# Delivery drone for harbour-to-island parcels

## Who needs it and why
An integrator is setting up a delivery service for one harbour town. Meals and daily goods must reach nearby islands between ferries. It needs a battery-electric multirotor drone that it can fit with its customer's radio accounts, run from the harbour pad and repair itself.

## The job
- Carries 5 kg. Boxes measure up to 340 x 250 x 210 mm and are closed with a strap that ends in a steel ring on top (5 mm round, 25 mm outside).
- Lands, then lets the box go on command. The tallest box drops no more than 50 mm.
- Loss of power must not release the box. The operator must know whether it is locked in.
- Flies at least 15 minutes with a full load.
- The operator sees ahead and straight down, and knows the height over the pad. Control runs over the mobile network, with a separate direct link.

## Limits
- Take-off mass under 25 kg, the limit of the flight permit.
- The pad is 3 m square. Turning rotors stay at least 0.5 m inside its edge.
- Travels by boat in a space 1.2 x 1.2 x 0.9 m high, propellers on. One person makes it ready without tools.
- Survives a landing flat on one side of its gear at twice its weight.
- Works in rain, salt air and gusty harbour wind.

## Crew
- People load parcels close to the rotors with the batteries connected, so they need a lock-out on the drone. Running rotors can be stopped from afar.
- One person changes the batteries on the pad without tools.

## Business
- 40 a year.
- A mid-priced working machine. Cost matters, but less than quick repair: damaged parts are replaced one by one.

**Design reasoning**

## What the island run asks

I expect 13.7 kg empty and 18.7 kg with a parcel. My estimate with aluminium decks is higher, 15.0 kg empty, so I work every load at 20 kg. Hover then takes 20 x 9.81 / 4 = 49 N from each of four rotors. The other cases are full thrust on an arm, a 2 g landing on one skid (20 x 2 x 9.81 = 392 N), and three times the parcel's weight on its latch, 150 N.

## Four rotors inside the pad's margin

The pad leaves a 2 m square for turning rotors. Four 29 inch propellers sweep 1,735 x 1,790 mm, with about 260 mm between neighbouring discs. An even ring of six that size does not fit. Six of about 620 mm would, but two more arms with motors and controllers add roughly 2 kg. I take four and accept that losing one rotor brings the drone down. So it needs a parachute that opens by itself and stops the rotors; its size has to be worked out, and every load again if the drone passes 20 kg.

Each propeller sits directly on an outrunner motor, with no reducer. Hover needs 1.6 N m at 2,830 rpm against 1.9 N m rated. Flat out, the motor gives 2.9 N m and 90 N, so total thrust is 360 / 196 = 1.8 times the weight. The lower of its two 6801 bearings takes those 90 N, about a tenth of its static rating.

## Arms that fold down

Spread, the drone does not fit the boat. An arm swung flat along the body would run past the next hinge: it is 490 mm to the motor, and the hinges are 370 mm apart. Arms that unplug would open a 35 A connector in the salt air on every trip. So each arm folds 90° down on a level pin, and its leads run unbroken through the hinge.

The pin lies 12 mm below the arm's axis. Thrust therefore presses the tongue's end against a stop face and does not load the lock. The moment is 90 x 0.49 = 44 N m, which makes 1.9 kN at the tongue's top edge, 23 mm above the pin. A knurled screw with a 60° cone wedges the tongue onto the stop. Disc springs and a friction washer give 4.6 N m of drag against the arm's 3.9 N m, so an unlocked arm stays where it is left while dry. Water lubricates the phenolic washer, so its wet drag has to be measured, and the washer changed if that falls below 3.9 N m.

The arm is a 30 x 1.5 mm carbon tube. Where it leaves its socket, 420 mm from the motor, it sees 38 N m / 912 mm³ = 42 MPa. A bonded socket would be lost with a broken tube, so the socket is slit and clamps the tube with four M3 screws. In its 50 mm deep bore the 38 N m press on the mouth with about 38 / 0.033 = 1.2 kN; the screws hold it shut with about 1.5 kN each.

## Why the body stands so high

The simplest stack is parcel, batteries and body, one on the other. But a folded arm with its propeller hangs almost 0.6 m below its pin. With the body's underside at 692 mm, the lowest blade tip ends about 120 mm above the ground. A body sitting on the packs would drive the arms into it.

The packs could ride on the top deck, but there they would cover the opening through which the bay's plugs are reached. They lie instead on a tray at 292 mm, between parcel and body, where one person slides them out to front or rear after opening two straps each.

## Two decks and a bay

The body is two 2 mm decks of 6061, 40 mm apart, with milled blocks at the corners and 1.5 mm walls. The gap turns each arm's 44 N m into about 1 kN in the plane of each deck. Carbon laminate would be lighter, but clinch nuts need sheet that flows, and they let one person fit screws from below a closed bay. At 40 a year, laser-cut sheet needs no tools and a new deck is a file away.

## Legs and skids

Four 20 x 1.5 mm carbon legs lean out 20° to skids 696 mm apart. Two levels of 16 mm rungs tie them, and the lower pair carries the tray. In the 2 g case each leg of one skid takes 196 N. If the rungs gave no help, the leg would see 196 x 232 mm / 375 mm³ = 121 MPa at its socket. The tube bears about 600.

Milled fittings clamp the tubes, so a broken leg or skid is changed with a hex key. The skid tees carry the ear for this on their outer side, since one below would reach the ground. Each leg goes home on the floors of its seats, so the cut lengths set the gear's shape.

## Holding and dropping the parcel

The box lies crosswise; lengthwise it would run into the rangefinder. Its strap draws it against four rubber feet 252 mm above the pad, so the tallest box falls 42 mm.

A hook turned by a servo would put the load on the gears. Here the ring hangs on an 8 mm stainless bolt, in an 8 mm gap between two bushes. At 150 N the bolt bends to 150 x 16 / 4 / 49 = 12 MPa. A servo draws it 20 mm by crank and link. Shut, the crank stands on dead centre, so the bolt stays without power. At the worst crank angle 1 N m gives 80 N. A dry ring under parcel and strap needs about 42 N and the bushes 22. A microswitch at the bolt's tip reports the bolt shut, but cannot tell whether a ring hangs on it.

## Power, radios and leads

Two 6-cell packs of 22 Ah in series hold 44.4 x 22 = 977 Wh. Hover draws about 50 A, or 2.2 kW, so four fifths of the charge last 21 minutes.

Motors, controllers, propellers, flight controller, modem, receiver, rangefinder and the three-axis camera unit with its drives are bought. The power board is our own: it fuses each arm at 60 A and makes four low-voltage rails. It lies forward, away from the compass on the hatch. The flight controller stands on gel mounts tuned to 26 Hz upright, well below the 78 to 94 Hz at which blades pass in hover.

A button that only holds the throttles off would leave the motor supply live beside the crew, and a broken lead disables it. So that supply alone runs through an anti-spark safety plug in the front wall, away from the compass and fit for 4 x 35 = 140 A. Whoever loads pulls it by hand and keeps it; latch and radios stay on.

The pad leaves 0.1 m for a landing off its middle, and a plain satellite fix strays by a metre or more. The satellite receiver is therefore of centimetre grade (RTK), and a base station at the pad sends it corrections through the modem.

The pack leads enter the floor through a clamp that takes their pull. The cargo loom runs down a rear leg. Aerials hang below the body or beside it, two of them on printed nylon brackets.

## How it is made and built

Sheet parts are laser-cut; blocks, sockets, mounts and tees are milled; pins, lock screws and the latch bolt are turned. Brackets, lead clamps and the compass stand are sintered nylon, because a mould would not pay for a few dozen.

Assembly starts on the lower deck: blocks, electronics, leg sockets, then gear and skids. Walls and upper deck close the bay. They are bedded in a butyl sealant that never sets, because an adhesive would tie walls and decks together. The safety socket's flange needs the same sealant, since its opening faces the rain in flight; the model does not show it yet. The arms are pinned in, the tray with its latch is clamped to the rungs, the bay's plugs go in through its opening, and the propellers and the safety plug come last. An arm comes off with its pin, lock screw and plugs.

## Check against the brief

The model that follows does not yet have the parachute, a switch that feels the ring, insulated rivets in the arms, a latch bolt of 316 steel or sealant round the safety socket; all five hold up its release.

- **5 kg parcel, release, hold without power:** met by calculation; the servo has a quarter in hand over a dry ring. A salted ring is to be tested.
- **Lock report:** missed in part. A shut bolt is reported even if it missed the ring, so the crew must tug the strap. A second switch must feel the ring itself, and only both together may report the parcel locked in.
- **Drop of 50 mm:** met, 42 mm for the tallest box. Lower boxes fall further. Boxes that do not cover 184 x 222 mm miss the feet or catch only their edges, and can swing, so the feet must move inward or the buyer name the smallest box.
- **15 minutes:** met by calculation, 21 minutes in hover; to be flown in wind.
- **Camera, height, two links:** met by the bought units; radio range to be tested. Straight down, the tray and the rangefinder hide most of the picture's rear half. That stays open: the camera must sit further forward, or the buyer say whether the front half is enough.
- **Under 25 kg:** met, 18.7 kg planned and 20.0 kg at my higher estimate, both without the parachute, for which at least 5.0 kg is left.
- **Pad margin:** met only when it stands square to the pad and in its middle, 0.6 m at the closest. That leaves 0.1 m for a landing off the middle, so landing accuracy is to be tested, with the RTK receiver and its base station at work.
- **Boat space:** met so far, about 1.01 x 1.06 x 0.76 m without the parachute, which may stand at most 0.9 - 0.76 = 0.14 m higher. The propellers must first be turned by hand to about 15° off level, or the blades meet.
- **Ready without tools:** met, four arms and four knurled screws by hand.
- **One-sided landing:** met by calculation for the leg tubes only, 121 of 600 MPa. Each leg also puts 196 x 0.232 = 45 N m on its socket and the 2 mm lower deck, and their stress is still to be worked out. If the load falls on a skid's tip, I estimate 290 MPa in the skid. The nearer leg then takes 392 x 650 / 280 = 910 N, or 563 MPa without the rungs' help. That is too near 600, so the gear must be calculated with its rungs before release. A level touchdown at 1.5 m/s may reach 480 MPa in the legs, which leaves little; a drop test comes first.
- **Rain and salt:** to be tested. Once the safety socket is bedded, the bay is sealed above, but it breathes through its floor and the hinges' cable ways, so it is not watertight. Aluminium clamps on bare carbon tubes would corrode where the anodising is worn, so the tubes are ground and then lacquered to size, and their cut ends are sealed. Whether the lacquer lasts under the clamps is to be tested, and so is every clamp's grip on it, since packs and parcel hang from the legs' clamps. The arms' rivets still join bare carbon to aluminium; a plastic rivet or an insulating bush for them has yet to be found. The safety plug's contacts stand in the spray too. The latch bolt is drawn in 303 stainless steel, which pits in salt air, and must change to 316.
- **Gusts:** to be tested.
- **Lock-out:** met, the safety plug opens the motor circuit by hand. The button in the rear wall only holds the throttles off while the plug goes in. A broken lead disables it, so nobody may load on the button alone.
- **Stop from afar:** met, over either link.
- **Battery change:** met, straps and plugs by hand.
- **Parts replaced one by one:** met, with the grip of the arm sockets and skid tees to be tested. For a new arm tube two rivets are drilled out. Walls and decks part once the decks' screws are out.
- **Cost:** not costed; the parts have yet to be priced, and the buyer has yet to name a target.

design.py (build123d, millimetres) builds the pieces and their assembly, and ends with product, the parts list, where each made piece names the folder of its shop programs. Its other words: bodies: what moves as one, the first standing still; joins: how the copies of a body hold; joints: a tree, each at 0 in the pose drawn; stops: copies that meet at the end of a range; loops: pins that close a linkage; followers: pushed along until they touch; cables: drawn only; order: each copy with the way it comes from, and how far; show: about six seconds of the product at work; carries: the load of its use; yearly: how many are made in a year; spec: the ratings, loads, sizes and flows of such a product; drives: what moves each axis; tools: tool points with their payload; balances: it walks, flies, swims or balances. Part 1 of 4:

FILE: design.py
"""Delivery quadcopter: two-plate body, four folding tube arms, tall tube gear with battery tray and cargo latch."""
import functools
import math

from build123d import *


# ---- body
PLATE_T, WALL_T = 2, 1.5
Z_LOW, DECK_GAP = 692, 40  # underside of the lower plate; room between the plates
Z_FLOOR = Z_LOW + PLATE_T
Z_MID, Z_ROOF, Z_TOP = Z_FLOOR + DECK_GAP / 2, Z_FLOOR + DECK_GAP, Z_FLOOR + DECK_GAP + PLATE_T
BODY_W, BODY_L = 340, 394
NOSE_W, NOSE_L = 84, 14  # tab that carries the camera
WALL_X, WALL_Y, SIDE_WALL_L, END_WALL_L = 163, 190, 314, 260
TAB_L, TAB_PLAY, WALL_PLAY = 24, 0.25, 0.2  # wall tabs and their slots; soft butyl sealant fills the play and the corners
SIDE_TABS, END_TABS = (-120, 0, 120), (-80, 80)
OPENING_W, OPENING_L, OPENING_R, HATCH_LAP = 210, 230, 60, 14  # every plug lies under the opening
GASKET_T, HATCH_LIFT, GASKET_HOLE = 3, 2, 4.6  # the hatch seats on standoffs and squeezes its gasket by a third
HATCH_SCREWS = [(s * x, e * y) for s in (-1, 1) for e in (-1, 1)
                for x, y in (((OPENING_W + HATCH_LAP) / 2, OPENING_L / 2 - OPENING_R), (OPENING_W / 2 - OPENING_R, (OPENING_L + HATCH_LAP) / 2))]
M3_CLEAR, M4_CLEAR, M3_CLINCH, M4_CLINCH, SMA_HOLE = 3.4, 4.5, 4.2, 5.4, 6.5  # ISO 273 holes, clinch nut holes, SMA bulkhead
LEAD_IN, SLIT, RING_SLIT = 0.5, 1, 1.5  # chamfer at each bore's mouth; width of the slits where a clamp is slit on both sides, and on one side only
CLAMP_PLAY = 0.12  # bore over the tube it clamps, which is ground and lacquered to 0.1
DOWEL_D, DOWEL_L, DOWEL_SEAT, DOWEL_HOLE, DOWEL_DRILL = 3, 6, 2.98, 3.1, 6  # ISO 2338 dowels place root blocks and leg sockets on the lower plate

# ---- arms: hinge frame has x along the arm in plan, its origin on the tube's axis above the pin
HINGE_X, HINGE_Y, DIHEDRAL, ARM_L, FOLD = 158, 185, 5, 490, 90
HEADINGS = (45, 135, -135, -45)
BLOCK_W, BLOCK_BACK, BLOCK_WEB, BLOCK_WINDOW, BLOCK_WAY, HOLLOW_W = 44, 44, 8, 16, 20, 28
LINER_BORE, LINER_L, LINER_GLUE = 18, 7, 0.1  # soft bush in the leads' way, which keeps them off the stop faces
WAY_W, WAY_H, CABLE_MOUTH = 19, 12, 1.5  # way through the tongue, which passes an XT60 plug, and its chamfer
STOP = 8  # from the pin to the stop face, the fork's nose and the tongue's underside
PIN_D, PIN_DROP, PIN_PLAY, PIN_PITCH, PIN_THREAD, PIN_END = 6, 12, 0.03, 1, 12, 13  # its M6 end stands out past the block
PIN_HEAD_D, PIN_HEAD_L, PIN_FLATS, PIN_FLAT_L = 9, 12.5, 7, 4  # the head slides in the first cheek and bears on the tongue
# The nut draws the tongue onto a friction washer with 1.9 kN: 4.6 N m of drag against the 3.9 N m of the arm's weight, so the arm stays where it is left.
FRICTION_D, FRICTION_T, FRICTION_PLAY = 15, 1.5, 0.1
DISC_D, DISC_BORE, DISC_T, DISC_CONE, DISC_PRESS, DISCS = 12.5, 6.2, 0.7, 0.3, 0.2, 3  # nested disc springs DIN 2093 A
SEAT_D, SEAT_BORE, SEAT_T = 14, 6.4, 1  # hard washer under them
FORK_W, FORK_TOP, FORK_R, POCKET_R = 29, 13.5, 3.2, 6.5
BLOCK_SCREWS, BLOCK_DOWELS = ([(x, y) for x in xs for y in (-18, 18)] for xs in ((-15, -39), (-27,)))
BLOCK_THREAD, BLOCK_DRILL = 9.5, 12
NOSE_TOP, NOSE_STEP = DECK_GAP / 2 + PLATE_T, 0.3 - STOP  # the nose stands flush with the upper plate, for the lock's thread
TONGUE_W, TONGUE_TOP, TONGUE_R, SHOULDER, BLANK_D, BLANK_END = 26, 11, 10, 12, 50, 9
SLEEVE_D, SLEEVE_END, EARS_FROM = 36, 70, 30  # the sleeve's ears clamp the arm's tube
BUSH_D, BUSH_L, BUSH_FLANGE, BUSH_WALL, BUSH_LEAD = 8, 8, 12, 1, 0.3  # flanged composite bush 6 x 8 x 8
PLAIN_BUSH_L, BUSH_PROUD = 10, 1  # the second bush stands proud and carries the friction washer
LOCK_M, LOCK_PITCH, LOCK_TURNS, LOCK_L, LOCK_RELIEF = 8, 1.25, 4.5, 14, 2.65
# The lock's cone finds its seat from nearly 6 degrees short. The seat lies outboard of the screw, so the cone wedges the tongue onto its stop whatever the scatter.
CONE_ANGLE, CONE_SEAT, CONE_SHIFT, CONE_L, CONE_DRAIN, KNOB_D, KNOB_H = 60, 7.6, 0.5, 4, 3, 18, 6
CONE_SLOPE = math.tan(math.radians(CONE_ANGLE / 2))
DRAG_M, DRAG_L, DRAG_TIP_D, DRAG_TIP_L, DRAG_Z = 3, 4, 1.5, 0.75, 18  # nylon-tipped set screw that drags on the lock's thread
ARM_D, ARM_WALL, TUBE_FROM, TUBE_L = 30, 1.5, 20, 440
SLEEVE_BORE = ARM_D + CLAMP_PLAY
ARM_SCREWS = [(SLEEVE_END - back, y) for back in (7, 21) for y in (-21, 21)]
RIVET_D, RIVET_HOLE, RIVET_XS = 3.2, 3.3, (55, 445)  # blind rivets from below clock the tube, which is drilled through socket and mount; they end 7 short of its axis

# ---- motor mounts: origin where the motor's axis meets the tube's
MOUNT_W, MOUNT_H, MOUNT_NOSE, MOUNT_R, MOUNT_WALL, MOUNT_DECK = 50, 40, 50, 6, 2.5, 4
CLAMP_FROM, CLAMP_TO, CLAMP_EAR, CLAMP_R, CLAMP_SLIT_L = -75, TUBE_FROM + TUBE_L - ARM_L, 14, 6.2, 36
MOUNT_SCREWS, MOUNT_SEAT, MOUNT_SEAT_D = [(x, y) for x in (-68, -54) for y in (-21, 21)], 5, 6
MOUNT_WAY, MOUNT_WEB, MOTOR_PILOT = 22, 3, 26
TIE_XS, TIE_Z, TIE_HOLE, TIE_W, TIE_T = (-14, 11, 36), -8, 10, 4.8, 1.3
MOTOR_D, MOTOR_H, MOTOR_BASE_D, MOTOR_BASE_T, MOTOR_PCD, MOTOR_SHAFT = 90, 33, 80, 7, 40, 12
STATOR_D, STACK, STACK_Z, SLOTS, POLES, STATOR_BORE, MAGNET_BACK = 81, 14, 10.5, 36, 42, 28, 86.6
BEARING_D, BEARING_W, BEARING_ZS = 21, 5, (1, 22)  # two 6801
ESC_FROM, ESC_TO, ESC_H, ESC_FIN = -54, 46, 13, 3
PHASE_PLUG = (12, 24, 24)
LEAD_D, LEAD_Y = 3.6, 1.9  # the 14 AWG twin lead from each controller to its plug in the body
PROP_HUB_D, PROP_HUB_T, PROP_PCD, PROP_PILOT, PROP_WASHER_D = 42, 9, 20, 10, 32
BLADE = [(14, 26, 8, 0, 0), (30, 29, 8, 6, 0), (48, 38, 7.5, 19, 0), (72, 54, 7, 24, 0.5), (105, 65, 6.5, 21, 1), (150, 64, 6, 15, 2),
         (205, 54, 5, 11, 3), (270, 42, 3.5, 8, 5), (325, 31, 2.5, 7, 7), (356, 21, 1.6, 6, 8), (368, 8, 0.8, 6, 8.5)]  # radius, chord, thickness, twist, rise

# ---- landing gear
SKID_X, SKID_Z, SKID_L, LEG_Y, LEAN, LEG_L = 348, 15, 1020, 140, 20, 700
LEG_D, RUNG_D, LOWER_RUNG_L, UPPER_RUNG_L = 20, 16, 472, 326
GEAR_WALL, SKID_WALL = 1.5, 2
CAP_D, CAP_L, CAP_END, CAP_GRIP = 30, 36, 10, 0.6
TEE_T, TEE_R, CORNER_R = 25, 8, 3.2  # the crotch takes the cutter's radius
EAR_T, EAR_W, EAR_OUT, EAR_R, SLIT_Z = 9, 9, 8, 4, 0.5  # ears for the pinch screws
RUNG_TEE = dict(angle=90 - LEAN, start=-15, end=25, width=21, length=44, floor=15, tube=RUNG_D, slit=22, play=CLAMP_PLAY)
SKID_TEE = dict(angle=90, start=-25, end=25, width=25, length=46, floor=12, tube=LEG_D, slit=24, play=CLAMP_PLAY, ear=12)  # an ear on its outboard side clamps the skid
FLANGE_IN, FLANGE_OUT, FLANGE_W, FLANGE_T, FLANGE_R = -18, 22, 50, 4, 4
FLANGE_XS, FLANGE_Y = (-11, 15), 19.5  # inner screws go into spacers, outer ones into clinch nuts
FLANGE_DOWELS = [(sum(FLANGE_XS) / 2, s * FLANGE_Y) for s in (-1, 1)]
WEDGE_W, WEDGE_AT, BOSS_END, BOSS_EAR, BOSS_EAR_T, BOSS_R, BOSS_SCREWS = 27, 12.5, 42, 21.5, 11, 5.2, [(-17, at) for at in (27, 36)]
BOSS_SAW_D, BOSS_SAW_AT = 80, (-31, 44)  # the slit runs nearly to the bore's floor, so the boss can close on its leg
SPACER_D = 8
SIN, COS = math.sin(math.radians(LEAN)), math.cos(math.radians(LEAN))
LEG_SPAN = (Z_LOW - SKID_Z) / COS
LEG_TOP_X, BOSS_FLOOR = SKID_X - LEG_SPAN * SIN, LEG_SPAN - SKID_TEE["floor"] - LEG_L
RUNG_ATS = [(SKID_X - length / 2 - RUNG_TEE["floor"]) / SIN for length in (LOWER_RUNG_L, UPPER_RUNG_L)]  # along the leg
Z_RUNG = SKID_Z + RUNG_ATS[0] * COS

# ---- battery tray
RAIL_X, RAIL_T, RAIL_TOP, RAIL_BELLY, SADDLE_L, SADDLE_GAP, SADDLE_SCREW, SADDLE_EAR = 110, 8, 11, 7, 36, 0.5, 13.5, 6
RAIL_SCREWS, RAIL_THREAD, RAIL_DRILL, RAIL_SLOTS, RAIL_SLOT_L, RAIL_SLOT_W = (-110, 0, 110), 7.5, 9.5, (-80, -30, 30, 80), 44, 8
TRAY_W, TRAY_L, Z_TRAY = 240, 324, Z_RUNG + RAIL_TOP
TRAY_SLOTS, TRAY_SLOT_L, TRAY_SLOT_W = (-88, -70, -18, 0, 18, 70, 88), 60, 10
PACK_L, PACK_W, PACK_H, PACK_R, PACK_Y, PAD_T = 205, 92, 64, 5, 57, 1.5
STRAP_X, STRAP_W, STRAP_T, STRAP_SLOT = 44, 20, 1.5, 3
Z_PACK = Z_TRAY + PLATE_T + PAD_T
PLUG_W, PLUG_T, PLUG_L, PLUG_GRIP = 25, 12, 26, 0.03  # the packs' two-pole plugs
BALANCE_SIZE, BALANCE_AT = (6, 20, 12), (16, 46)  # the plug for the cells' taps, on each pack's lead end
RANGER_AT, RANGER_SIZE, RANGER_PLATE, RANGER_DROP = (-35, -156), (56, 42, 24), (100, 46), 25
RANGER_POSTS = [(RANGER_AT[0] + x, -LEG_Y + y) for x in (-43, 43) for y in (-14, 14)]
RANGER_SCREWS = [(RANGER_AT[0] + x, RANGER_AT[1]) for x in (-18, 18)]
# The parcel, 340 x 250 x 210 at most, lies crosswise; its strap draws it up against four rests, behind the rangefinder and below the latch.
RESTS, REST_POST, FOOT_D, FOOT_TIP, FOOT_H, FOOT_STUD = [(x, y) for x in (-92, 92) for y in (-111, 111)], 30, 15, 12, 10, 10

# ---- the bought microswitch and stop button, from their data sheets
SWITCH_L = 19.8  # case length
SWITCH_H = 10.2  # case height
SWITCH_T = 6.4  # case thickness
SWITCH_BELOW = 2.9  # mounting holes above the case's foot
SWITCH_PITCH = 9.5  # between the mounting holes
SWITCH_HOLE = 2.35  # mounting hole
SWITCH_PX = -2.5  # plunger from the middle, along x
SWITCH_PD = 2  # plunger diameter
SWITCH_TX = [-8, 0.8, 8]  # terminals along x
SWITCH_TERM_W = 3.2  # terminal width
SWITCH_TERM_L = 6.4  # terminal length
SWITCH_TERM_T = 0.5  # terminal thickness
SWITCH_EYE = 1.6  # hole in the terminal, 0 for none
SWITCH_HX = -8.6  # lever's hinge along x
SWITCH_HY = 7.6  # lever's hinge above the mounting holes
SWITCH_REACH = 16  # lever's length from its hinge
SWITCH_LIFT = 12.5  # lever's slope at rest
SWITCH_WIDE = 3.6  # lever width
LEVER_T, LEVER_SHUT, LEVER_SWING = 0.3, 3.5, 10.5  # its thickness; its slope on the shut bolt, midway between tripping and its stop; its whole swing
BUTTON_BARREL = 16  # barrel thread, major diameter
BUTTON_HEAD = 18  # head diameter
BUTTON_HEAD_H = 2  # head height
BUTTON_BUTTON = 12  # button diameter
BUTTON_RAISE = 0.3  # how far the button stands above the head
BUTTON_TRAVEL = 2.5  # button travel
BUTTON_THREAD_L = 15  # threaded length behind the panel's front
BUTTON_DEPTH = 26  # depth behind the panel's front, without the tabs
BUTTON_TABS = [[-4.0, 0], [0, 0], [4.0, 0]]  # tabs' places, x and y
BUTTON_TAB_L = 7  # tab length
BUTTON_NUT = 18  # nut across flats
BUTTON_PANEL = 2  # panel thickness for which the nut is drawn
BUTTON_RING = []  # diameter of the light ring, on lit sizes

# ---- cargo latch: origin in the middle of the tray's underside
BOLT_D, BOLT_PLAY, BOLT_Z, BOLT_TIP, BOLT_EYE, BOLT_TAIL, BOLT_FLAT, BOLT_FLAT_L, BOLT_NOSE = 8, 0.06, -17, -15, 48, 53, 2.5, 12, 1
CRANK, LINK_L, LINK_W, LINK_T, LINK_EYE, LINK_PLAY, LATCH_TURN = 12, 45, 9, 5.8, 4, 0.03, 125  # the link pulls 15 degrees askew at most
GUIDE_D, GUIDE_L, GUIDE_YS = 10, 8, (-12, 4, 32)  # PTFE-lined bushes 8 x 10 x 8: one ahead of the parcel's ring, two behind it
LATCH_BASE, LUG_X, LUG_DROP, LUGS, WING_W, WING_R = 6, 8, 27, [(y, y + GUIDE_L) for y in GUIDE_YS], 14, 5.2
LATCH_SCREWS = [(-18, 0), (18, 0), (0, 113)]
SERVO_L, SERVO_W, SERVO_EARS, SERVO_EAR_T, SERVO_UP, SERVO_DOWN, SERVO_AXIS = 40.4, 20, 54.5, 2.5, 10, 26.7, 10.1  # standard servo, ears 49.5 x 10
SERVO_HOLES, SERVO_HORN_TOP, SERVO_HORN_T = [(x, y) for x in (-34.85, 14.65) for y in (-5, 5)], 16.6, 4
SERVO_Y, SERVO_X = BOLT_EYE + LINK_L + CRANK, SERVO_HORN_TOP - BOLT_FLAT
POST_T, POST_W = 6, 9
SWITCH_PAD, SWITCH_X, SWITCH_SET = 11, -6.5, 1.5  # its seat; its middle; how far its slots let it be set either way
SWITCH_SLOT, SWITCH_HEADS, SWITCH_SINK = 2.5, 5, 6  # the slots' width, and that and the depth of the room for the screws' heads
SWITCH_Y = BOLT_TIP - SWITCH_HY - SWITCH_REACH * math.sin(math.radians(LEVER_SHUT)) - LEVER_T / 2
SPLITTER_AT, SPLITTER_SIZE, SPLITTER_THREAD = (-66, 121), (30, 16, 12), 7.5

# ---- avionics
BOARD_Y, BOARD_W, BOARD_L, BOARD_T, BOARD_R, STANDOFF_L = -46, 150, 120, 2, 5, 12  # it lies turned round, its heavy side forward and far from the compass
BOARD_HOLES = [(x, y) for x in (-69, 69) for y in (-54, 0, 54)]
Z_BOARD = Z_LOW + STANDOFF_L
LOOM_GROMMET, GIMBAL_WAY, GROMMET_HOLE, GROMMET_BORE, GROMMET_D = (-120, 92), (0, -146), 25, 19, 30  # both open downward, and vent the bay
PACK_LEAD_D, POLE_PITCH, LEADS_Y, LEADS_OPENING = 6.3, 12, -84, (52, 18, 5)  # the opening passes the packs' plugs
PACK_LEADS = [(k - 1.5) * POLE_PITCH for k in range(4)]  # plus, minus, minus, plus: their fields cancel
GRIP_L, GRIP_W, GRIP_T, JAW_T, JAW_H, JAW_GAP = 66, 20, 3, 5.5, 12, 0.6  # clamp that takes the pull of the packs' leads; the gap closes on their jackets
JAW_SCREWS, GRIP_SCREWS = [(s * 27, -7.5) for s in (-1, 1)], [(14.5, s * 17) for s in (-1, 1)]
XT60_YS, XT60_X, XT60_W, XT60_T, XT60_L, XT60_PITCH, XT60_HOLE = (16, 37), 63, 16, 8.4, 16, 7.2, 2.7  # Amass XT60PW
WIRE_HOLE, BOARD_WIRES = 4.5, [(x, BOARD_Y - LEADS_Y) for x in PACK_LEADS]  # for the packs' 8 AWG leads
PLUG_ROW, BOARD_PLUGS = -54, dict(controller=-52, backup=-26, signals=-8, cargo=15, camera=42, modem=56)
FC_AT, FC_SIZE, FC_PORTS = (0, 62), (44, 85, 16), [13 * k - 32.5 for k in range(6)]
FC_FEET = [(FC_AT[0] + x, FC_AT[1] + y) for x in (-16, 16) for y in (-36, 36)]
# Four gel mounts of 0.4 N/mm put the 60 g controller at 26 Hz upright and 12 Hz sideways; the blades pass at 78 to 94 Hz.
DAMPER_D, DAMPER_FOOT, GEL_D, GEL_H, DAMPER_H, DAMPER_STUD = 8, 5, 6, 9, 15, 4.5
SOCKET_SIZE, COAX_D, COAX_H = (9, 4.4, 4), 4, 3  # JST GH and MMCX sockets
MODEM_AT, MODEM_SIZE, MODEM_PORTS, MODEM_COAX = (-76, 62), (90, 50, 22), [(-33, y) for y in (-14, 0, 14)], [(-20, 18), (-10, 18)]
RECEIVER_AT, RECEIVER_SIZE, RECEIVER_PORTS, RECEIVER_COAX, BOX_FOOT = (76, 62), (36, 46, 16), [(-10, 6)], [(-10, -16), (-10, -8)], 8
LOOM_D, LOOM_TIES = 4, (620, 425, 365)  # the cargo loom's ties, along the rear left leg
BUTTON_X, BUTTON_HOLE = -50, 16.2  # stop button in the rear wall
SAFETY_X, SAFETY_FACE, SAFETY_PLAY, SAFETY_FLANGE = 52, 1, 0.5, (46, 18, 4)  # plug in the front wall that opens the motors' supply
SAFETY_SCREWS = [(s * 18, 0) for s in (-1, 1)]
SAFETY_WIRES = [(s * POLE_PITCH / 2 - SAFETY_X, 49) for s in (-1, 1)]  # its leads' holes in the power board
GIMBAL_Y, GIMBAL_DROP, GIMBAL_PLATE_T = -186, 77, 5
GIMBAL_SCREWS = [(x, GIMBAL_Y + y) for x in (-35, 35) for y in (-15, 15)]  # from below, beside the dampers
PUCK_AT, PUCK_D, PUCK_H, STAND_D, STAND_H, STAND_PCD, STAND_WAY = (-66, 63), 66, 16, 44, 8, 30, 12
AERIAL_YS, AERIAL_REACH, BELLY_AERIAL, SIDE_AERIAL_Y = (95, 28), 70, (-68, -86), -90
SPIGOT_WALL, SPIGOT_L, SPIGOT_PLAY = 1.5, 2.5, 0.6  # spigots centre stand and brackets, and line the cables' holes
BRACKET_W, BRACKET_H, BRACKET_WALL, BRACKET_FLANGE, BRACKET_SCREW, BRACKET_WAY, BRACKET_FLOOR = 20, 17, 2.5, (44, 24, 4), 16, 8, -10
BRACKET_SHELF = 7  # the floor reaches this far back from the jack; the rest is open below

UP, DOWN = (Align.CENTER, Align.CENTER, Align.MIN), (Align.CENTER, Align.CENTER, Align.MAX)


# ================================================================ helpers
def outline(*corners):
    """A face through corners (x, y) or (x, y, radius)."""
    with BuildSketch() as sketch:
        with BuildLine():
            FilletPolyline(*[c[:2] for c in corners], radius=[c[2] if len(c) > 2 else 0 for c in corners], close=True)
        make_face()
    face = sketch.face()
    return face if face.normal_at().Z > 0 else -face


def turned(angle, along, across):
    a = math.radians(angle)
    return along * math.cos(a) - across * math.sin(a), along * math.sin(a) + across * math.cos(a)


def facing(at, normal):
    return Location(Plane(at, z_dir=normal))


def bore(d, depth, lead=LEAD_IN):
    """The room of a flat-bottomed bore below z = 0, with its lead-in."""
    side = Wire.make_polygon([(0, 0, 0), (d / 2 + lead, 0, 0), (d / 2, 0, -lead), (d / 2, 0, -depth), (0, 0, -depth)])
    return Solid.revolve(Face(side), 360, Axis.Z)


def drilled(d, depth):
    """The room of a blind hole below z = 0 that ends in the drill's point."""
    side = Wire.make_polygon([(0, 0, 0), (d / 2, 0, 0), (d / 2, 0, -depth), (0, 0, -depth - 0.3 * d)])
    return Solid.revolve(Face(side), 360, Axis.Z)


def spots(places, points):
    """Where points of each place lie in plan."""
    return [tuple((place * Pos(*point)).position)[:2] for place in places for point in points]


ROOTS = [Pos(math.copysign(HINGE_X, 90 - abs(h)), math.copysign(HINGE_Y, h), Z_MID) * Rot(0, 0, h) for h in HEADINGS]
ARMS = [root * Rot(0, -DIHEDRAL, 0) for root in ROOTS]
TIPS = [arm * Pos(ARM_L, 0, 0) for arm in ARMS]
MOTORS = [tip * Pos(0, 0, MOUNT_H / 2) for tip in TIPS]
ROTORS = [motor * Rot(0, 0, -h) for motor, h in zip(MOTORS, HEADINGS)]
CORNERS = [(1, 1), (-1, 1), (-1, -1), (1, -1)]
LEGS = [Location(Plane((s * SKID_X, e * LEG_Y, SKID_Z), x_dir=(-s * SIN, 0, COS), z_dir=(0, -s, 0))) for s, e in CORNERS]  # x up the leg
FLANGES = [Pos(s * LEG_TOP_X, e * LEG_Y, Z_LOW) * Rot(0, 0, 90 - 90 * s) for s, e in CORNERS]
SPACERS, FLANGE_NUTS = (spots(FLANGES, [(x, -FLANGE_Y), (x, FLANGE_Y)]) for x in FLANGE_XS)
BOARD, MODEM, RECEIVER = Pos(0, BOARD_Y, Z_BOARD) * Rot(0, 0, 180), Pos(*MODEM_AT, Z_FLOOR) * Rot(0, 0, 90), Pos(*RECEIVER_AT, Z_FLOOR)
MODEM_FEET, RECEIVER_FEET = ([(s * (size[0] / 2 - BOX_FOOT), s * (size[1] / 2 - BOX_FOOT)) for s in (-1, 1)] for size in (MODEM_SIZE, RECEIVER_SIZE))
BOX_FEET = spots([MODEM], MODEM_FEET) + spots([RECEIVER], RECEIVER_FEET)
STANDOFFS, DOWELS = spots([BOARD], BOARD_HOLES), spots(ROOTS, BLOCK_DOWELS) + spots(FLANGES, FLANGE_DOWELS)
LEAD_CLAMPS = [Pos(0, LEADS_Y, Z_LOW) * Rot(0, 0, turn) for turn in (90, -90)]
FLOOR_NUTS = spots(LEAD_CLAMPS, GRIP_SCREWS) + GIMBAL_SCREWS
STAND_SCREWS = [turned(a, STAND_PCD / 2, 0) for a in (90, 210, 330)]
MOTOR_SCREWS = [turned(a, MOTOR_PCD / 2, 0) for a in HEADINGS]
PROP_SCREWS = [turned(a, PROP_PCD / 2, 0) for a in HEADINGS]


# ================================================================ body
def deck(nose):
    """Outline of both plates, with the slots for the walls and the holes for blocks and spacers."""
    x, y = BODY_W / 2, BODY_L / 2
    cut = HINGE_X + HINGE_Y - STOP * math.sqrt(2)  # the corners end at the blocks' stop faces
    half = [(cut - y, -y, 6), (x, x - cut, 6), (x, cut - x, 6), (cut - y, y, 6)]
    if nose:
        half = [(NOSE_W / 2, -y - NOSE_L, 6), (NOSE_W / 2, -y, 6), *half]
    edge = outline(*half, *[(-a, b, r) for a, b, r in reversed(half)])
    with BuildSketch() as sketch:
        add(edge)
        with Locations(*[(s * WALL_X, at) for s in (-1, 1) for at in SIDE_TABS]):
            Rectangle(WALL_T + TAB_PLAY, TAB_L + TAB_PLAY, mode=Mode.SUBTRACT)
        with Locations(*[(at, s * WALL_Y) for s in (-1, 1) for at in END_TABS]):
            Rectangle(TAB_L + TAB_PLAY, WALL_T + TAB_PLAY, mode=Mode.SUBTRACT)
        with Locations(*spots(ROOTS, BLOCK_SCREWS), *SPACERS):
            Circle(M4_CLEAR / 2, mode=Mode.SUBTRACT)
    return sketch.sketch


def make_lower_plate():
    blank = deck(nose=True)
    with BuildPart() as plate:
        extrude(blank, amount=PLATE_T)
        with BuildSketch():
            with Locations((0, LEADS_Y)):
                RectangleRounded(*LEADS_OPENING)
        extrude(amount=PLATE_T, mode=Mode.SUBTRACT)
        for d, places in ((M4_CLINCH, FLANGE_NUTS), (M3_CLINCH, STANDOFFS + FLOOR_NUTS), (M3_CLEAR, FC_FEET + BOX_FEET), (SMA_HOLE, [BELLY_AERIAL]),
                          (GROMMET_HOLE, [LOOM_GROMMET, GIMBAL_WAY]), (DOWEL_HOLE, DOWELS)):
            with Locations(*places):
                Hole(d / 2)
    return plate.part


def make_upper_plate():
    blank = deck(nose=False)
    with BuildPart() as plate:
        extrude(blank, amount=PLATE_T)
        with BuildSketch():
            RectangleRounded(OPENING_W, OPENING_L, OPENING_R)
        extrude(amount=PLATE_T, mode=Mode.SUBTRACT)
        with Locations(*HATCH_SCREWS):
            Hole(M3_CLINCH / 2)
    return plate.part


HATCH = (OPENING_W + 2 * HATCH_LAP, OPENING_L + 2 * HATCH_LAP, OPENING_R + HATCH_LAP)


def make_hatch():
    with BuildPart() as hatch:
        with BuildSketch():
            RectangleRounded(*HATCH)
            with Locations(*HATCH_SCREWS, *spots([Pos(*PUCK_AT)], STAND_SCREWS)):
                Circle(M3_CLEAR / 2, mode=Mode.SUBTRACT)
            with Locations(PUCK_AT):
                Circle((STAND_WAY + SPIGOT_PLAY) / 2 + SPIGOT_WALL, mode=Mode.SUBTRACT)
        extrude(amount=WALL_T)
    return hatch.part


def make_hatch_gasket():
    """Closed-cell EPDM sponge, as thick as it is cut."""
    with BuildPart() as gasket:
        with BuildSketch():
            RectangleRounded(*HATCH)
            RectangleRounded(OPENING_W, OPENING_L, OPENING_R, mode=Mode.SUBTRACT)
            with Locations(*HATCH_SCREWS):
                Circle(GASKET_HOLE / 2, mode=Mode.SUBTRACT)
        extrude(amount=GASKET_T)
    return gasket.part


def wall(length, tabs, holes=()):
    """A wall lying flat, with tabs for both plates. holes: (place along it, diameter)."""
    with BuildPart() as part:
        with BuildSketch():
            Rectangle(length, DECK_GAP - WALL_PLAY)
            with Locations(*[(at, 0) for at in tabs]):
                RectangleRounded(TAB_L, DECK_GAP + 2 * PLATE_T - WALL_PLAY, 0.8)
            for at, d in holes:
                with Locations((at, 0)):
                    Circle(d / 2, mode=Mode.SUBTRACT)
        extrude(amount=WALL_T)
    return part.part


def make_front_wall():
    blank = wall(END_WALL_L, END_TABS, [(SAFETY_X + x, M3_CLEAR) for x, y in SAFETY_SCREWS])
    with BuildPart() as part:
        add(blank)
        with BuildSketch():
            with Locations((SAFETY_X, 0)):
                RectangleRounded(PLUG_W + SAFETY_PLAY, PLUG_T + SAFETY_PLAY, 0.5)
        extrude(amount=WALL_T, mode=Mode.SUBTRACT)  # opening for the safety socket
    return part.part


def make_rear_wall():
    return wall(END_WALL_L, END_TABS, [(BUTTON_X, BUTTON_HOLE)])


def make_left_wall():
    holes = ((-BRACKET_SCREW, M3_CLINCH), (0, BRACKET_WAY + 2 * SPIGOT_WALL + SPIGOT_PLAY), (BRACKET_SCREW, M3_CLINCH))
    return wall(SIDE_WALL_L, SIDE_TABS, [(y + off, d) for y in AERIAL_YS for off, d in holes])


def make_right_wall():
    return wall(SIDE_WALL_L, SIDE_TABS, [(SIDE_AERIAL_Y, SMA_HOLE)])


# ================================================================ arm hinge
WINDOW_X = BLOCK_DOWELS[0][0]


def block_profiles():
    """The block's side, the fork that takes the tongue, and the hollow behind the web; both run out past the block."""
    h, w, v, web, out = DECK_GAP / 2, FORK_W / 2, HOLLOW_W / 2, -STOP - BLOCK_WEB, 8
    side = outline((-BLOCK_BACK, -h), (STOP, -h, STOP), (STOP, NOSE_TOP, 2), (-BLOCK_BACK, NOSE_TOP))
    fork = outline((-w, -h - out), (w, -h - out), (w, FORK_TOP, FORK_R), (-w, FORK_TOP, FORK_R))
    hollow = outline((-BLOCK_BACK - out, -v), (web, -v, POCKET_R), (web, v, POCKET_R), (-BLOCK_BACK - out, v))
    return Plane.XZ * side, Plane.YZ.offset(-STOP) * fork, hollow


def make_root_block():
    h, (side, fork, hollow) = DECK_GAP / 2, block_profiles()
    with BuildPart() as block:
        extrude(side, amount=BLOCK_W / 2, both=True)
        with Locations((NOSE_STEP, 0, h)):
            Box(BLOCK_BACK, BLOCK_W, PLATE_T, align=(Align.MAX, Align.CENTER, Align.MIN), mode=Mode.SUBTRACT)  # seat of the upper plate
        extrude(fork, amount=2 * STOP, mode=Mode.SUBTRACT)  # its floor is the stop face
        extrude(hollow, amount=h, both=True, mode=Mode.SUBTRACT)
        with Locations(facing((-STOP, 0, 0), (1, 0, 0))):
            add(bore(BLOCK_WAY, BLOCK_WEB + POCKET_R), mode=Mode.SUBTRACT)  # way for the leads
        for s, d in ((1, PIN_HEAD_D), (-1, PIN_D)):
            with Locations(facing((0, s * BLOCK_W / 2, -PIN_DROP), (0, s, 0))):
                add(bore(d, BLOCK_W / 2), mode=Mode.SUBTRACT)
        with Locations(facing((WINDOW_X, 0, 0), (0, 1, 0))):
            Hole(BLOCK_WINDOW / 2)
        with Locations(*[facing((x, y, s * h), (0, 0, s)) for x, y in BLOCK_SCREWS for s in (-1, 1)]):
            add(drilled(4, BLOCK_DRILL), mode=Mode.SUBTRACT)
        with Locations(*[facing((x, y, -h), (0, 0, -1)) for x, y in BLOCK_DOWELS]):
            add(drilled(DOWEL_SEAT, DOWEL_DRILL), mode=Mode.SUBTRACT)
        with Locations((0, 0, FORK_TOP)):
            Cylinder(LOCK_M / 2, NOSE_TOP - FORK_TOP, align=UP, mode=Mode.SUBTRACT)
        with Locations(facing((0, 0, DRAG_Z), (1, 0, 0))):
            Cylinder(DRAG_M / 2, STOP, align=UP, mode=Mode.SUBTRACT)
    return block.part


HINGE = Rot(0, DIHEDRAL, 0)  # the hinge's frame, seen from the socket


def lead_way(grow=0, x=-STOP):
    """Section of the leads' way through the tongue, in the hinge's frame."""
    with BuildSketch(Plane.YZ.offset(x)) as section:
        SlotOverall(WAY_W + 2 * grow, WAY_H + 2 * grow)
    return section.sketch


def make_arm_socket():
    """Its sleeve lies about x, the tube's axis, and clamps the tube; the tongue is milled square to the hinge."""
    r, low, clamp = SLEEVE_D / 2, -PIN_DROP - STOP, clamp_section()
    blank = outline((-STOP - 3, 0), (EARS_FROM, 0), (EARS_FROM, r), (BLANK_END, r), (BLANK_END, BLANK_D / 2), (-STOP - 3, BLANK_D / 2))
    tongue = outline((-STOP, low, TONGUE_R), (SHOULDER, low), (SHOULDER, TONGUE_TOP), (-STOP, TONGUE_TOP))
    with BuildPart() as waste:
        with Locations((SHOULDER, 0, 0)):
            Box(BLANK_D, 2 * BLANK_D, 2 * BLANK_D, align=(Align.MAX, Align.CENTER, Align.CENTER))
        extrude(Plane.XZ * tongue, amount=TONGUE_W / 2, both=True, mode=Mode.SUBTRACT)
    mouth, throat = lead_way(CABLE_MOUTH), lead_way(0, CABLE_MOUTH - STOP)
    with BuildPart() as way_out:
        loft([mouth, throat], ruled=True)
        extrude(throat, amount=TUBE_FROM + STOP)
    with BuildPart() as socket:
        revolve(blank, Axis.X)
        extrude(Plane.YZ.offset(EARS_FROM) * clamp, amount=SLEEVE_END - EARS_FROM)
        with Locations(facing((SLEEVE_END, 0, 0), (1, 0, 0))):
            add(bore(SLEEVE_BORE, SLEEVE_END - TUBE_FROM), mode=Mode.SUBTRACT)
        with Locations((SLEEVE_END, 0, 0)):
            Box(2 * CLAMP_SLIT_L, 2 * MOUNT_W, SLIT, mode=Mode.SUBTRACT)
        with Locations(*ARM_SCREWS):
            Hole(3 / 2)
            Cylinder(M3_CLEAR / 2, SLEEVE_D / 2, align=UP, mode=Mode.SUBTRACT)
        with Locations(*[(x, y, MOUNT_SEAT) for x, y in ARM_SCREWS]):
            Cylinder(MOUNT_SEAT_D / 2, SLEEVE_D / 2, align=UP, mode=Mode.SUBTRACT)
        with Locations(HINGE):
            add(waste.part, mode=Mode.SUBTRACT)
            add(way_out.part, mode=Mode.SUBTRACT)
        with Locations(*[HINGE * facing((0, s * TONGUE_W / 2, -PIN_DROP), (0, s, 0)) for s in (-1, 1)]):
            add(bore(BUSH_D, TONGUE_W / 2, BUSH_LEAD), mode=Mode.SUBTRACT)
        with Locations(HINGE * Pos(CONE_SHIFT, 0, TONGUE_TOP)):
            Cone(CONE_DRAIN / 2, CONE_SEAT / 2, (CONE_SEAT - CONE_DRAIN) / 2 / CONE_SLOPE, align=DOWN, mode=Mode.SUBTRACT)  # seat of the lock
            Cylinder(CONE_DRAIN / 2, TONGUE_TOP, align=DOWN, mode=Mode.SUBTRACT)
        with Locations((RIVET_XS[0], 0, 0)):
            Cylinder(RIVET_HOLE / 2, SLEEVE_D, align=DOWN, mode=Mode.SUBTRACT)
    return socket.part


PIN_SHOULDER = TONGUE_W / 2 + BUSH_WALL  # where the head bears on the bush's flange, across the fork
PIN_L = PIN_SHOULDER + BLOCK_W / 2 + PIN_END


def hinge_pin_profile():
    """(radius, z) from the head's top to the tip; z = 0 under the head."""
    r, head = (PIN_D - PIN_PLAY) / 2, (PIN_HEAD_D - PIN_PLAY) / 2
    return [(head - 0.4, PIN_HEAD_L), (head, PIN_HEAD_L - 0.4), (head, 0.2), (head - 0.2, 0), (r, 0), (r, PIN_THREAD - PIN_L), (PIN_D / 2, PIN_THREAD - PIN_L), (PIN_D / 2, 0.7 - PIN_L), (PIN_D / 2 - 0.7, -PIN_L)]


def lock_screw_profile():
    """(radius, z) from the knob's top to the cone's tip; z = 0 level with the tongue's top."""
    cone, root, top = CONE_SEAT / 2 - CONE_SHIFT, LOCK_M / 2 - 0.8, LOCK_L + KNOB_H
    return [(KNOB_D / 2 - 0.8, top), (KNOB_D / 2, top - 0.8), (KNOB_D / 2, LOCK_L + 0.5), (KNOB_D / 2 - 0.5, LOCK_L), (root, LOCK_L), (root, LOCK_L - LOCK_RELIEF),
            (LOCK_M / 2, LOCK_L - LOCK_RELIEF), (LOCK_M / 2, (LOCK_M / 2 - cone) / CONE_SLOPE), (cone - CONE_L * CONE_SLOPE, -CONE_L)]


def spun(profile):
    with BuildPart() as part:
        with BuildSketch(Plane.XZ):
            Polygon((0, profile[-1][1]), *reversed(profile), (0, profile[0][1]), align=None)
        revolve(axis=Axis.Z)
    return part.part


def make_hinge_pin():
    blank = spun(hinge_pin_profile())
    with BuildPart() as pin:
        add(blank)
        with Locations(*[(s * (PIN_FLATS + PIN_HEAD_D) / 2, 0, PIN_HEAD_L) for s in (-1, 1)]):
            Box(PIN_HEAD_D, PIN_HEAD_D, PIN_FLAT_L, align=DOWN, mode=Mode.SUBTRACT)  # flats for the spanner
    return pin.part


def make_lock_screw():
    return spun(lock_screw_profile())


def tube(d, wall_t, length, holes=()):
    with BuildPart() as part:
        with BuildSketch(Plane.YZ):
            Circle(d / 2)
            Circle(d / 2 - wall_t, mode=Mode.SUBTRACT)
        extrude(amount=length)
        for at in holes:
            with Locations((at, 0, 0)):
                Cylinder(RIVET_HOLE / 2, d, align=DOWN, mode=Mode.SUBTRACT)
    return part.part


def make_arm_tube():
    return tube(ARM_D, ARM_WALL, TUBE_L, [at - TUBE_FROM for at in RIVET_XS])


def clamp_section():
    with BuildSketch() as section:
        Circle(SLEEVE_D / 2)
        Rectangle(MOUNT_W, CLAMP_EAR)
        fillet(section.vertices().filter_by(lambda v: abs(v.X) < MOUNT_W / 2 - 1 and abs(abs(v.Y) - CLAMP_EAR / 2) < 0.01), CLAMP_R)
    return section.sketch


def mount_plan(start):
    w = MOUNT_W / 2
    return outline((start, -w), (MOUNT_NOSE, -w, MOUNT_R), (MOUNT_NOSE, w, MOUNT_R), (start, w))


def mount_pocket():
    w = MOUNT_W / 2 - MOUNT_WALL
    return outline(*[(x, y, POCKET_R) for x, y in ((CLAMP_TO + MOUNT_WEB, -w), (MOUNT_NOSE - MOUNT_WALL, -w), (MOUNT_NOSE - MOUNT_WALL, w), (CLAMP_TO + MOUNT_WEB, w))])


def make_motor_mount():
    h, clamp, plan, pocket = MOUNT_H / 2, clamp_section(), mount_plan(CLAMP_TO), mount_pocket()
    with BuildPart() as mount:
        extrude(plan, amount=h, both=True)
        extrude(Plane.YZ.offset(CLAMP_FROM) * clamp, amount=CLAMP_TO - CLAMP_FROM)
        extrude(Plane.XY.offset(-h) * pocket, amount=MOUNT_H - MOUNT_DECK, mode=Mode.SUBTRACT)
        with Locations(facing((CLAMP_FROM, 0, 0), (-1, 0, 0))):
            add(bore(ARM_D + CLAMP_PLAY, CLAMP_TO - CLAMP_FROM), mode=Mode.SUBTRACT)
            Cylinder(MOUNT_WAY / 2, CLAMP_TO + MOUNT_WEB - CLAMP_FROM + 1, align=DOWN, mode=Mode.SUBTRACT)
        with Locations((CLAMP_FROM, 0, 0)):
            Box(2 * CLAMP_SLIT_L, 2 * MOUNT_W, SLIT, mode=Mode.SUBTRACT)
        with Locations(*MOUNT_SCREWS):
            Hole(3 / 2)
            Cylinder(M3_CLEAR / 2, h, align=UP, mode=Mode.SUBTRACT)
        with Locations(*[(x, y, MOUNT_SEAT) for x, y in MOUNT_SCREWS]):
            Cylinder(MOUNT_SEAT_D / 2, h, align=UP, mode=Mode.SUBTRACT)
        with Locations((RIVET_XS[1] - ARM_L, 0, 0)):
            Cylinder(RIVET_HOLE / 2, SLEEVE_D, align=DOWN, mode=Mode.SUBTRACT)
        with Locations((0, 0, h)):
            add(bore(MOTOR_PILOT, MOUNT_DECK), mode=Mode.SUBTRACT)
        with Locations(*MOTOR_SCREWS):
            Cylinder(M4_CLEAR / 2, h, align=UP, mode=Mode.SUBTRACT)
        with Locations(*[facing((x, 0, TIE_Z), (0, 1, 0)) for x in TIE_XS]):
            Hole(TIE_HOLE / 2)
    return mount.part


def make_propeller_washer():
    with BuildPart() as washer:
        with BuildSketch():
            Circle(PROP_WASHER_D / 2)
            Circle(PROP_PILOT / 2, mode=Mode.SUBTRACT)
            with Locations(*PROP_SCREWS):
                Circle(M3_CLEAR / 2, mode=Mode.SUBTRACT)
        extrude(amount=PLATE_T)
    return washer.part


# ================================================================ landing gear
def tee_outline(tee, ears):
    """Side view of a tee: the sleeve along x, the branch at its angle; with ears, the thin level that takes the pinch screws."""
    h, w, angle, length = TEE_T / 2, tee["width"] / 2, tee["angle"], tee["length"]
    crotch = lambda side: turned(angle, (h - side * w * math.cos(math.radians(angle))) / math.sin(math.radians(angle)), side * w)
    back, flanks = [], {}
    for side, end in ((-1, tee["end"]), (1, tee["start"])):
        foot, top = [(end, h), (*crotch(side), CORNER_R)], [turned(angle, length, side * w)]
        if ears:
            top = [(*turned(angle, length - EAR_W, side * w), CORNER_R), (*turned(angle, length - EAR_W, side * (w + EAR_OUT)), EAR_R), (*turned(angle, length, side * (w + EAR_OUT)), EAR_R)]
        flanks[side] = foot + top
    if ears and angle != 90:  # an ear on the back clamps the leg
        a, b = ((tee["start"] + tee["end"] + s * EAR_W) / 2 for s in (-1, 1))
        back = [(a, -h, CORNER_R), (a, -h - EAR_OUT, EAR_R), (b, -h - EAR_OUT, EAR_R), (b, -h, CORNER_R)]
    return outline((tee["start"], -h), *back, (tee["end"], -h), *flanks[-1], *reversed(flanks[1]))


def tee_screws(tee):
    out, h = (tee["width"] + EAR_OUT) / 2, (TEE_T + EAR_OUT) / 2
    sleeve = [] if tee["angle"] == 90 else [((tee["start"] + tee["end"]) / 2, -h)]
    return [turned(tee["angle"], tee["length"] - EAR_W / 2, s * out) for s in (-1, 1)] + sleeve


SKID_PINCH = facing((0, EAR_T / 2, (TEE_T + EAR_OUT) / 2), (0, 1, 0))  # seat of the screw that clamps the skid


def tee_fitting(tee):
    body, ears, angle, length = tee_outline(tee, False), tee_outline(tee, True), tee["angle"], tee["length"]
    branch = Vector(*turned(angle, 1, 0))
    on_end = lambda p: min(abs(p.X - tee["start"]), abs(p.X - tee["end"]), abs(p.dot(branch) - length)) < 0.01
    with BuildPart() as part:
        extrude(body, amount=TEE_T / 2, both=True)
        fillet(part.edges().filter_by(lambda e: abs(abs(e.center().Z) - TEE_T / 2) < 0.01 and not on_end(e @ 0.5)), TEE_R)
        extrude(ears, amount=EAR_T / 2, both=True)
        if angle == 90:
            Box(tee["ear"], EAR_T, TEE_T / 2 + EAR_OUT, align=UP)
        with Locations(facing((tee["start"], 0, 0), (-1, 0, 0)), facing((tee["end"], 0, 0), (1, 0, 0))):
            add(bore(LEG_D + tee["play"], tee["end"] - tee["start"]), mode=Mode.SUBTRACT)
        with Locations(facing(branch * length, branch)):
            add(bore(tee["tube"] + CLAMP_PLAY, length - tee["floor"]), mode=Mode.SUBTRACT)
        with Locations(Pos(branch * length) * Pos(0, 0, SLIT_Z) * Rot(0, 0, angle)):
            Box(2 * tee["slit"], tee["width"] + 2 * EAR_OUT + 1, SLIT, align=UP, mode=Mode.SUBTRACT)
        if angle != 90:
            with Locations((0, -TEE_T / 2 - EAR_OUT, SLIT_Z + SLIT)):
                Box(2 * length, TEE_T, RING_SLIT, align=DOWN, mode=Mode.SUBTRACT)
        else:
            with Locations((0, SLIT_Z + SLIT, TEE_T / 2 + EAR_OUT)):
                Box(2 * length, RING_SLIT, TEE_T, align=(Align.CENTER, Align.MAX, Align.CENTER), mode=Mode.SUBTRACT)
            with Locations(SKID_PINCH * Pos(0, 0, -EAR_T / 2)):
                Cylinder(3 / 2, EAR_T, align=DOWN, mode=Mode.SUBTRACT)
                Cylinder(M3_CLEAR / 2, EAR_T, align=UP, mode=Mode.SUBTRACT)
        with Locations(*[(x, y, SLIT_Z) for x, y in tee_screws(tee)]):
            Cylinder(3 / 2, EAR_T, align=DOWN, mode=Mode.SUBTRACT)
            Cylinder(M3_CLEAR / 2, EAR_T, align=UP, mode=Mode.SUBTRACT)
    return part.part


def make_rung_tee():
    return tee_fitting(RUNG_TEE)


def make_skid_tee():
    return tee_fitting(SKID_TEE)


BOSS = Plane((0, 0, 0), x_dir=(COS, 0, SIN), z_dir=(SIN, 0, -COS))  # z down the leg, x outboard


def boss_section():
    with BuildSketch() as section:
        Circle(TEE_T / 2)
        Rectangle(BOSS_EAR, BOSS_EAR_T, align=(Align.MAX, Align.CENTER))
        fillet(section.vertices().filter_by(lambda v: -TEE_T / 2 < v.X < 0), BOSS_R)
        fillet(section.vertices().filter_by(lambda v: v.X < 0.1 - BOSS_EAR), 1)
    return section.sketch


def flange_plan():
    return outline(*[(x, s * FLANGE_W / 2, FLANGE_R) for x, s in ((FLANGE_IN, -1), (FLANGE_OUT, -1), (FLANGE_OUT, 1), (FLANGE_IN, 1))])


def make_leg_socket():
    boss, plan = boss_section(), flange_plan()
    wedge = outline(*[(x, (x * SIN - WEDGE_AT) / COS) for x in (FLANGE_IN, FLANGE_OUT)], (FLANGE_OUT, 0), (FLANGE_IN, 0))
    with BuildPart() as socket:
        extrude(plan, amount=-FLANGE_T)
        extrude(Plane.XZ * wedge, amount=WEDGE_W / 2, both=True)
        extrude(BOSS.offset(WEDGE_AT) * boss, amount=BOSS_END - WEDGE_AT)
        with Locations(BOSS.offset(BOSS_END).location):
            add(bore(LEG_D + CLAMP_PLAY, BOSS_END - BOSS_FLOOR), mode=Mode.SUBTRACT)
        with Locations(BOSS.location * facing((BOSS_SAW_AT[0], 0, BOSS_SAW_AT[1]), (0, 1, 0))):
            Cylinder(BOSS_SAW_D / 2, RING_SLIT, mode=Mode.SUBTRACT)
        with Locations(*[BOSS.location * facing((x, 0, z), (0, 1, 0)) for x, z in BOSS_SCREWS]):
            Cylinder(3 / 2, BOSS_EAR_T, align=DOWN, mode=Mode.SUBTRACT)
            Cylinder(M3_CLEAR / 2, BOSS_EAR_T, align=UP, mode=Mode.SUBTRACT)
        with Locations(*[(x, s * FLANGE_Y) for x in FLANGE_XS for s in (-1, 1)]):
            Hole(M4_CLEAR / 2)
        with Locations(*FLANGE_DOWELS):
            Hole(DOWEL_SEAT / 2)
    return socket.part


def make_leg():
    return tube(LEG_D, GEAR_WALL, LEG_L)


def make_skid():
    return tube(LEG_D, SKID_WALL, SKID_L)


def make_lower_rung():
    return tube(RUNG_D, GEAR_WALL, LOWER_RUNG_L)


def make_upper_rung():
    return tube(RUNG_D, GEAR_WALL, UPPER_RUNG_L)


# ================================================================ battery tray and cargo latch
SADDLE_SCREWS = [e * LEG_Y + s * SADDLE_SCREW for e, s in CORNERS]


def make_tray_rail():
    """Lies on both lower rungs: x along the rail, y up from the rungs' axes."""
    end, neck = LEG_Y + SADDLE_L / 2, LEG_Y - SADDLE_L / 2
    half = [(neck - 18, -RAIL_BELLY, 10), (neck - 4, SADDLE_GAP, 8), (end, SADDLE_GAP), (end, RAIL_TOP, 2)]
    side = outline(*half, *[(-c[0], *c[1:]) for c in reversed(half)])
    with BuildPart() as rail:
        with BuildSketch():
            add(side)
            with Locations((-LEG_Y, 0), (LEG_Y, 0)):
                Circle(RUNG_D / 2, mode=Mode.SUBTRACT)
            with Locations(*[(x, (RAIL_TOP - RAIL_BELLY) / 2) for x in RAIL_SLOTS]):
                SlotOverall(RAIL_SLOT_L, RAIL_SLOT_W, mode=Mode.SUBTRACT)
        extrude(amount=RAIL_T / 2, both=True)
        with Locations(*[facing((x, 0, 0), (0, 1, 0)) for x in SADDLE_SCREWS]):
            Hole(3 / 2)
        with Locations(*[facing((x, RAIL_TOP, 0), (0, 1, 0)) for x in RAIL_SCREWS]):
            add(drilled(3, RAIL_DRILL), mode=Mode.SUBTRACT)
    return rail.part


def make_rail_cap():
    with BuildPart() as cap:
        with BuildSketch() as side:
            Circle(RAIL_TOP)
            Rectangle(SADDLE_L, 2 * (SADDLE_GAP + SADDLE_EAR))
            with Locations((0, -SADDLE_GAP)):
                Rectangle(2 * SADDLE_L, SADDLE_L, align=(Align.CENTER, Align.MIN), mode=Mode.SUBTRACT)
            fillet(side.vertices().filter_by(lambda v: 1 < abs(v.X) < RAIL_TOP and v.Y < -SADDLE_EAR), CORNER_R)
            Circle(RUNG_D / 2, mode=Mode.SUBTRACT)
        extrude(amount=RAIL_T / 2, both=True)
        with Locations(*[facing((s * SADDLE_SCREW, 0, 0), (0, 1, 0)) for s in (-1, 1)]):
            Hole(M3_CLEAR / 2)
    return cap.part


TRAY_SCREWS = [(s * RAIL_X, y) for s in (1, -1) for y in RAIL_SCREWS]
SPLITTER_SCREWS = [(SPLITTER_AT[0] + s * 10, SPLITTER_AT[1]) for s in (-1, 1)]


def make_tray():
    with BuildPart() as tray:
        with BuildSketch():
            RectangleRounded(TRAY_W, TRAY_L, 10)
            with Locations(*[(x, s * PACK_Y) for x in TRAY_SLOTS for s in (-1, 1)]):
                SlotOverall(TRAY_SLOT_L, TRAY_SLOT_W, rotation=90, mode=Mode.SUBTRACT)
            with Locations(*[(s * STRAP_X, e * PACK_Y + k * (PACK_W + STRAP_T) / 2) for s, e in CORNERS for k in (-1, 1)]):
                RectangleRounded(STRAP_W + 0.6, STRAP_SLOT, 0.5, mode=Mode.SUBTRACT)
            with Locations(*TRAY_SCREWS, *RANGER_POSTS, *SPLITTER_SCREWS):
                Circle(M3_CLEAR / 2, mode=Mode.SUBTRACT)
            with Locations(*LATCH_SCREWS, *RESTS):
                Circle(M4_CLEAR / 2, mode=Mode.SUBTRACT)
        extrude(amount=PLATE_T)
    return tray.part


def make_grip_pad():
    with BuildPart() as pad:
        with BuildSketch():
            RectangleRounded(PACK_L, PACK_W, 3)
        extrude(amount=PAD_T)
    return pad.part


def make_rangefinder_plate():
    with BuildPart() as plate:
        with BuildSketch():
            with Locations((RANGER_AT[0], -LEG_Y - 2)):
                RectangleRounded(*RANGER_PLATE, 6)
            with Locations(*RANGER_POSTS, *RANGER_SCREWS):
                Circle(M3_CLEAR / 2, mode=Mode.SUBTRACT)
        extrude(amount=PLATE_T)
    return plate.part


POST_X = SERVO_X - SERVO_EAR_T  # the face that the servo's ears lie on
POST_SCREWS = [(POST_X, SERVO_Y + along, BOLT_Z + across) for along, across in SERVO_HOLES]
SERVO_FROM, SERVO_TO = SERVO_Y + SERVO_AXIS - SERVO_L - 0.3, SERVO_Y + SERVO_AXIS + 0.3
POST_ENDS = [(SERVO_FROM - POST_W, SERVO_FROM), (SERVO_TO, SERVO_TO + POST_W)]
SWITCH_SCREWS = [(SWITCH_X + s * SWITCH_PITCH / 2, SWITCH_Y) for s in (-1, 1)]
FRAME_FROM, FRAME_TO, FRAME_WING = math.floor(SWITCH_Y) - 6, POST_ENDS[1][1], LATCH_SCREWS[1][0] + 6


def latch_plan():
    w = WING_W / 2
    return outline((-FRAME_WING, FRAME_FROM, 4), (POST_X, FRAME_FROM, 2), (POST_X, -w, WING_R), (FRAME_WING, -w, 4), (FRAME_WING, w, 4), (POST_X, w, WING_R),
                   (POST_X, FRAME_TO), (-LUG_X, FRAME_TO, 3), (-LUG_X, w, WING_R), (-FRAME_WING, w, 4))


def switch_slots(width):
    with BuildSketch() as slots:
        with Locations(*SWITCH_SCREWS):
            SlotCenterToCenter(2 * SWITCH_SET, width, rotation=90)
    return slots.sketch

def make_latch_frame():
    plan, slots, heads = latch_plan(), switch_slots(SWITCH_SLOT), switch_slots(SWITCH_HEADS)
    seat = outline((-FRAME_WING, FRAME_FROM), (POST_X, FRAME_FROM), (POST_X, LUGS[0][1]), (-LUG_X, LUGS[0][1]), (-LUG_X, LUGS[0][0], WING_R), (-FRAME_WING, LUGS[0][0]))
    with BuildPart() as frame:
        extrude(plan, amount=-LATCH_BASE)
        with BuildSketch():
            add(seat)
            add(plan, mode=Mode.INTERSECT)
        extrude(amount=-SWITCH_PAD)  # seat of the switch
        with BuildSketch():
            for left, spans in ((-LUG_X, LUGS), (POST_X - POST_T, POST_ENDS)):
                for a, b in spans:
                    with Locations((left, a)):
                        Rectangle(POST_X - left, b - a, align=Align.MIN)
        extrude(amount=-LUG_DROP)  # the bolt's lugs and the servo's posts
        with Locations(facing((0, LUGS[0][0], BOLT_Z), (0, -1, 0))):
            Cylinder(GUIDE_D / 2, LUGS[-1][1] - LUGS[0][0], align=DOWN, mode=Mode.SUBTRACT)
        with Locations(*[facing(at, (1, 0, 0)) for at in POST_SCREWS]):
            Hole(4 / 2)
        with Locations(*LATCH_SCREWS):
            Hole(4 / 2)
        extrude(slots, amount=-SWITCH_PAD, mode=Mode.SUBTRACT)
        extrude(heads, amount=-SWITCH_SINK, mode=Mode.SUBTRACT)
    return frame.part


def make_latch_bolt():
    """Along z, which is the product's y."""
    with BuildPart() as bolt:
        with Locations((0, 0, BOLT_TIP)):
            Cylinder((BOLT_D - BOLT_PLAY) / 2, BOLT_TAIL - BOLT_TIP, align=UP)
        chamfer(bolt.edges().group_by(Axis.Z)[0], BOLT_NOSE)
        chamfer(bolt.edges().group_by(Axis.Z)[-1], LEAD_IN)
        with Locations((-BOLT_FLAT, 0, BOLT_TAIL)):
            Box(BOLT_D, BOLT_D, BOLT_FLAT_L, align=(Align.MAX, Align.CENTER, Align.MAX), mode=Mode.SUBTRACT)
        with Locations(facing((0, 0, BOLT_EYE), (1, 0, 0))):
            Hole(3 / 2)
    return bolt.part


def make_latch_link():
    with BuildPart() as link:
        with BuildSketch():
            SlotCenterToCenter(LINK_L, LINK_W)
            with GridLocations(LINK_L, 0, 2, 1):
                Circle((LINK_EYE + LINK_PLAY) / 2, mode=Mode.SUBTRACT)
        extrude(amount=LINK_T)
    return link.part


# ================================================================ printed brackets and the board
def make_aerial_bracket():
    """Stands out along x from the wall: a hood over the coaxial lead, open below, into whose slotted shelf the jack slides."""
    end, inside = AERIAL_REACH + BRACKET_W / 2, BRACKET_W - 2 * BRACKET_WALL
    with BuildPart() as bracket:
        with BuildSketch(Plane.YZ):
            RectangleRounded(*BRACKET_FLANGE[:2], 5)
            with GridLocations(2 * BRACKET_SCREW, 0, 2, 1):
                Circle(M3_CLEAR / 2, mode=Mode.SUBTRACT)
        extrude(amount=BRACKET_FLANGE[2])
        with BuildSketch(Plane.XY.offset(BRACKET_FLOOR)):
            Rectangle(AERIAL_REACH, BRACKET_W, align=(Align.MIN, Align.CENTER))
            with Locations((AERIAL_REACH, 0)):
                Circle(BRACKET_W / 2)
        extrude(amount=BRACKET_H)
        with BuildSketch(Plane.XY.offset(BRACKET_FLOOR + BRACKET_WALL)):
            with Locations(((BRACKET_FLANGE[2] + end - BRACKET_WALL) / 2, 0)):
                SlotOverall(end - BRACKET_WALL - BRACKET_FLANGE[2], inside)
        extrude(amount=BRACKET_H - 2 * BRACKET_WALL, mode=Mode.SUBTRACT)
        with BuildSketch(Plane.XY.offset(BRACKET_FLOOR)):
            with Locations((BRACKET_FLANGE[2] + inside / 2, 0)):
                Circle(inside / 2)
                Rectangle(AERIAL_REACH - BRACKET_SHELF - BRACKET_FLANGE[2] - inside / 2, inside, align=(Align.MIN, Align.CENTER))
            with Locations((AERIAL_REACH - BRACKET_SHELF / 2, 0)):
                SlotCenterToCenter(BRACKET_SHELF, SMA_HOLE)
        extrude(amount=BRACKET_WALL, mode=Mode.SUBTRACT)
        with Locations(facing((0, 0, 0), (1, 0, 0))):
            Cylinder(BRACKET_WAY / 2 + SPIGOT_WALL, SPIGOT_L, align=DOWN)
            Cylinder(BRACKET_WAY / 2, 2 * BRACKET_W, mode=Mode.SUBTRACT)
    return bracket.part


def make_puck_stand():
    with BuildPart() as stand:
        Cylinder(STAND_D / 2, STAND_H, align=UP)
        chamfer(stand.edges().filter_by(GeomType.CIRCLE), 1)
        Cylinder(STAND_WAY / 2 + SPIGOT_WALL, SPIGOT_L, align=DOWN)
        Hole(STAND_WAY / 2)
        with BuildSketch():
            with PolarLocations(STAND_PCD / 2 - 1, 3, 30):
                Circle(5)
            with Locations(*STAND_SCREWS):
                Circle(M3_CLEAR / 2)
        extrude(amount=STAND_H, mode=Mode.SUBTRACT)
    return stand.part
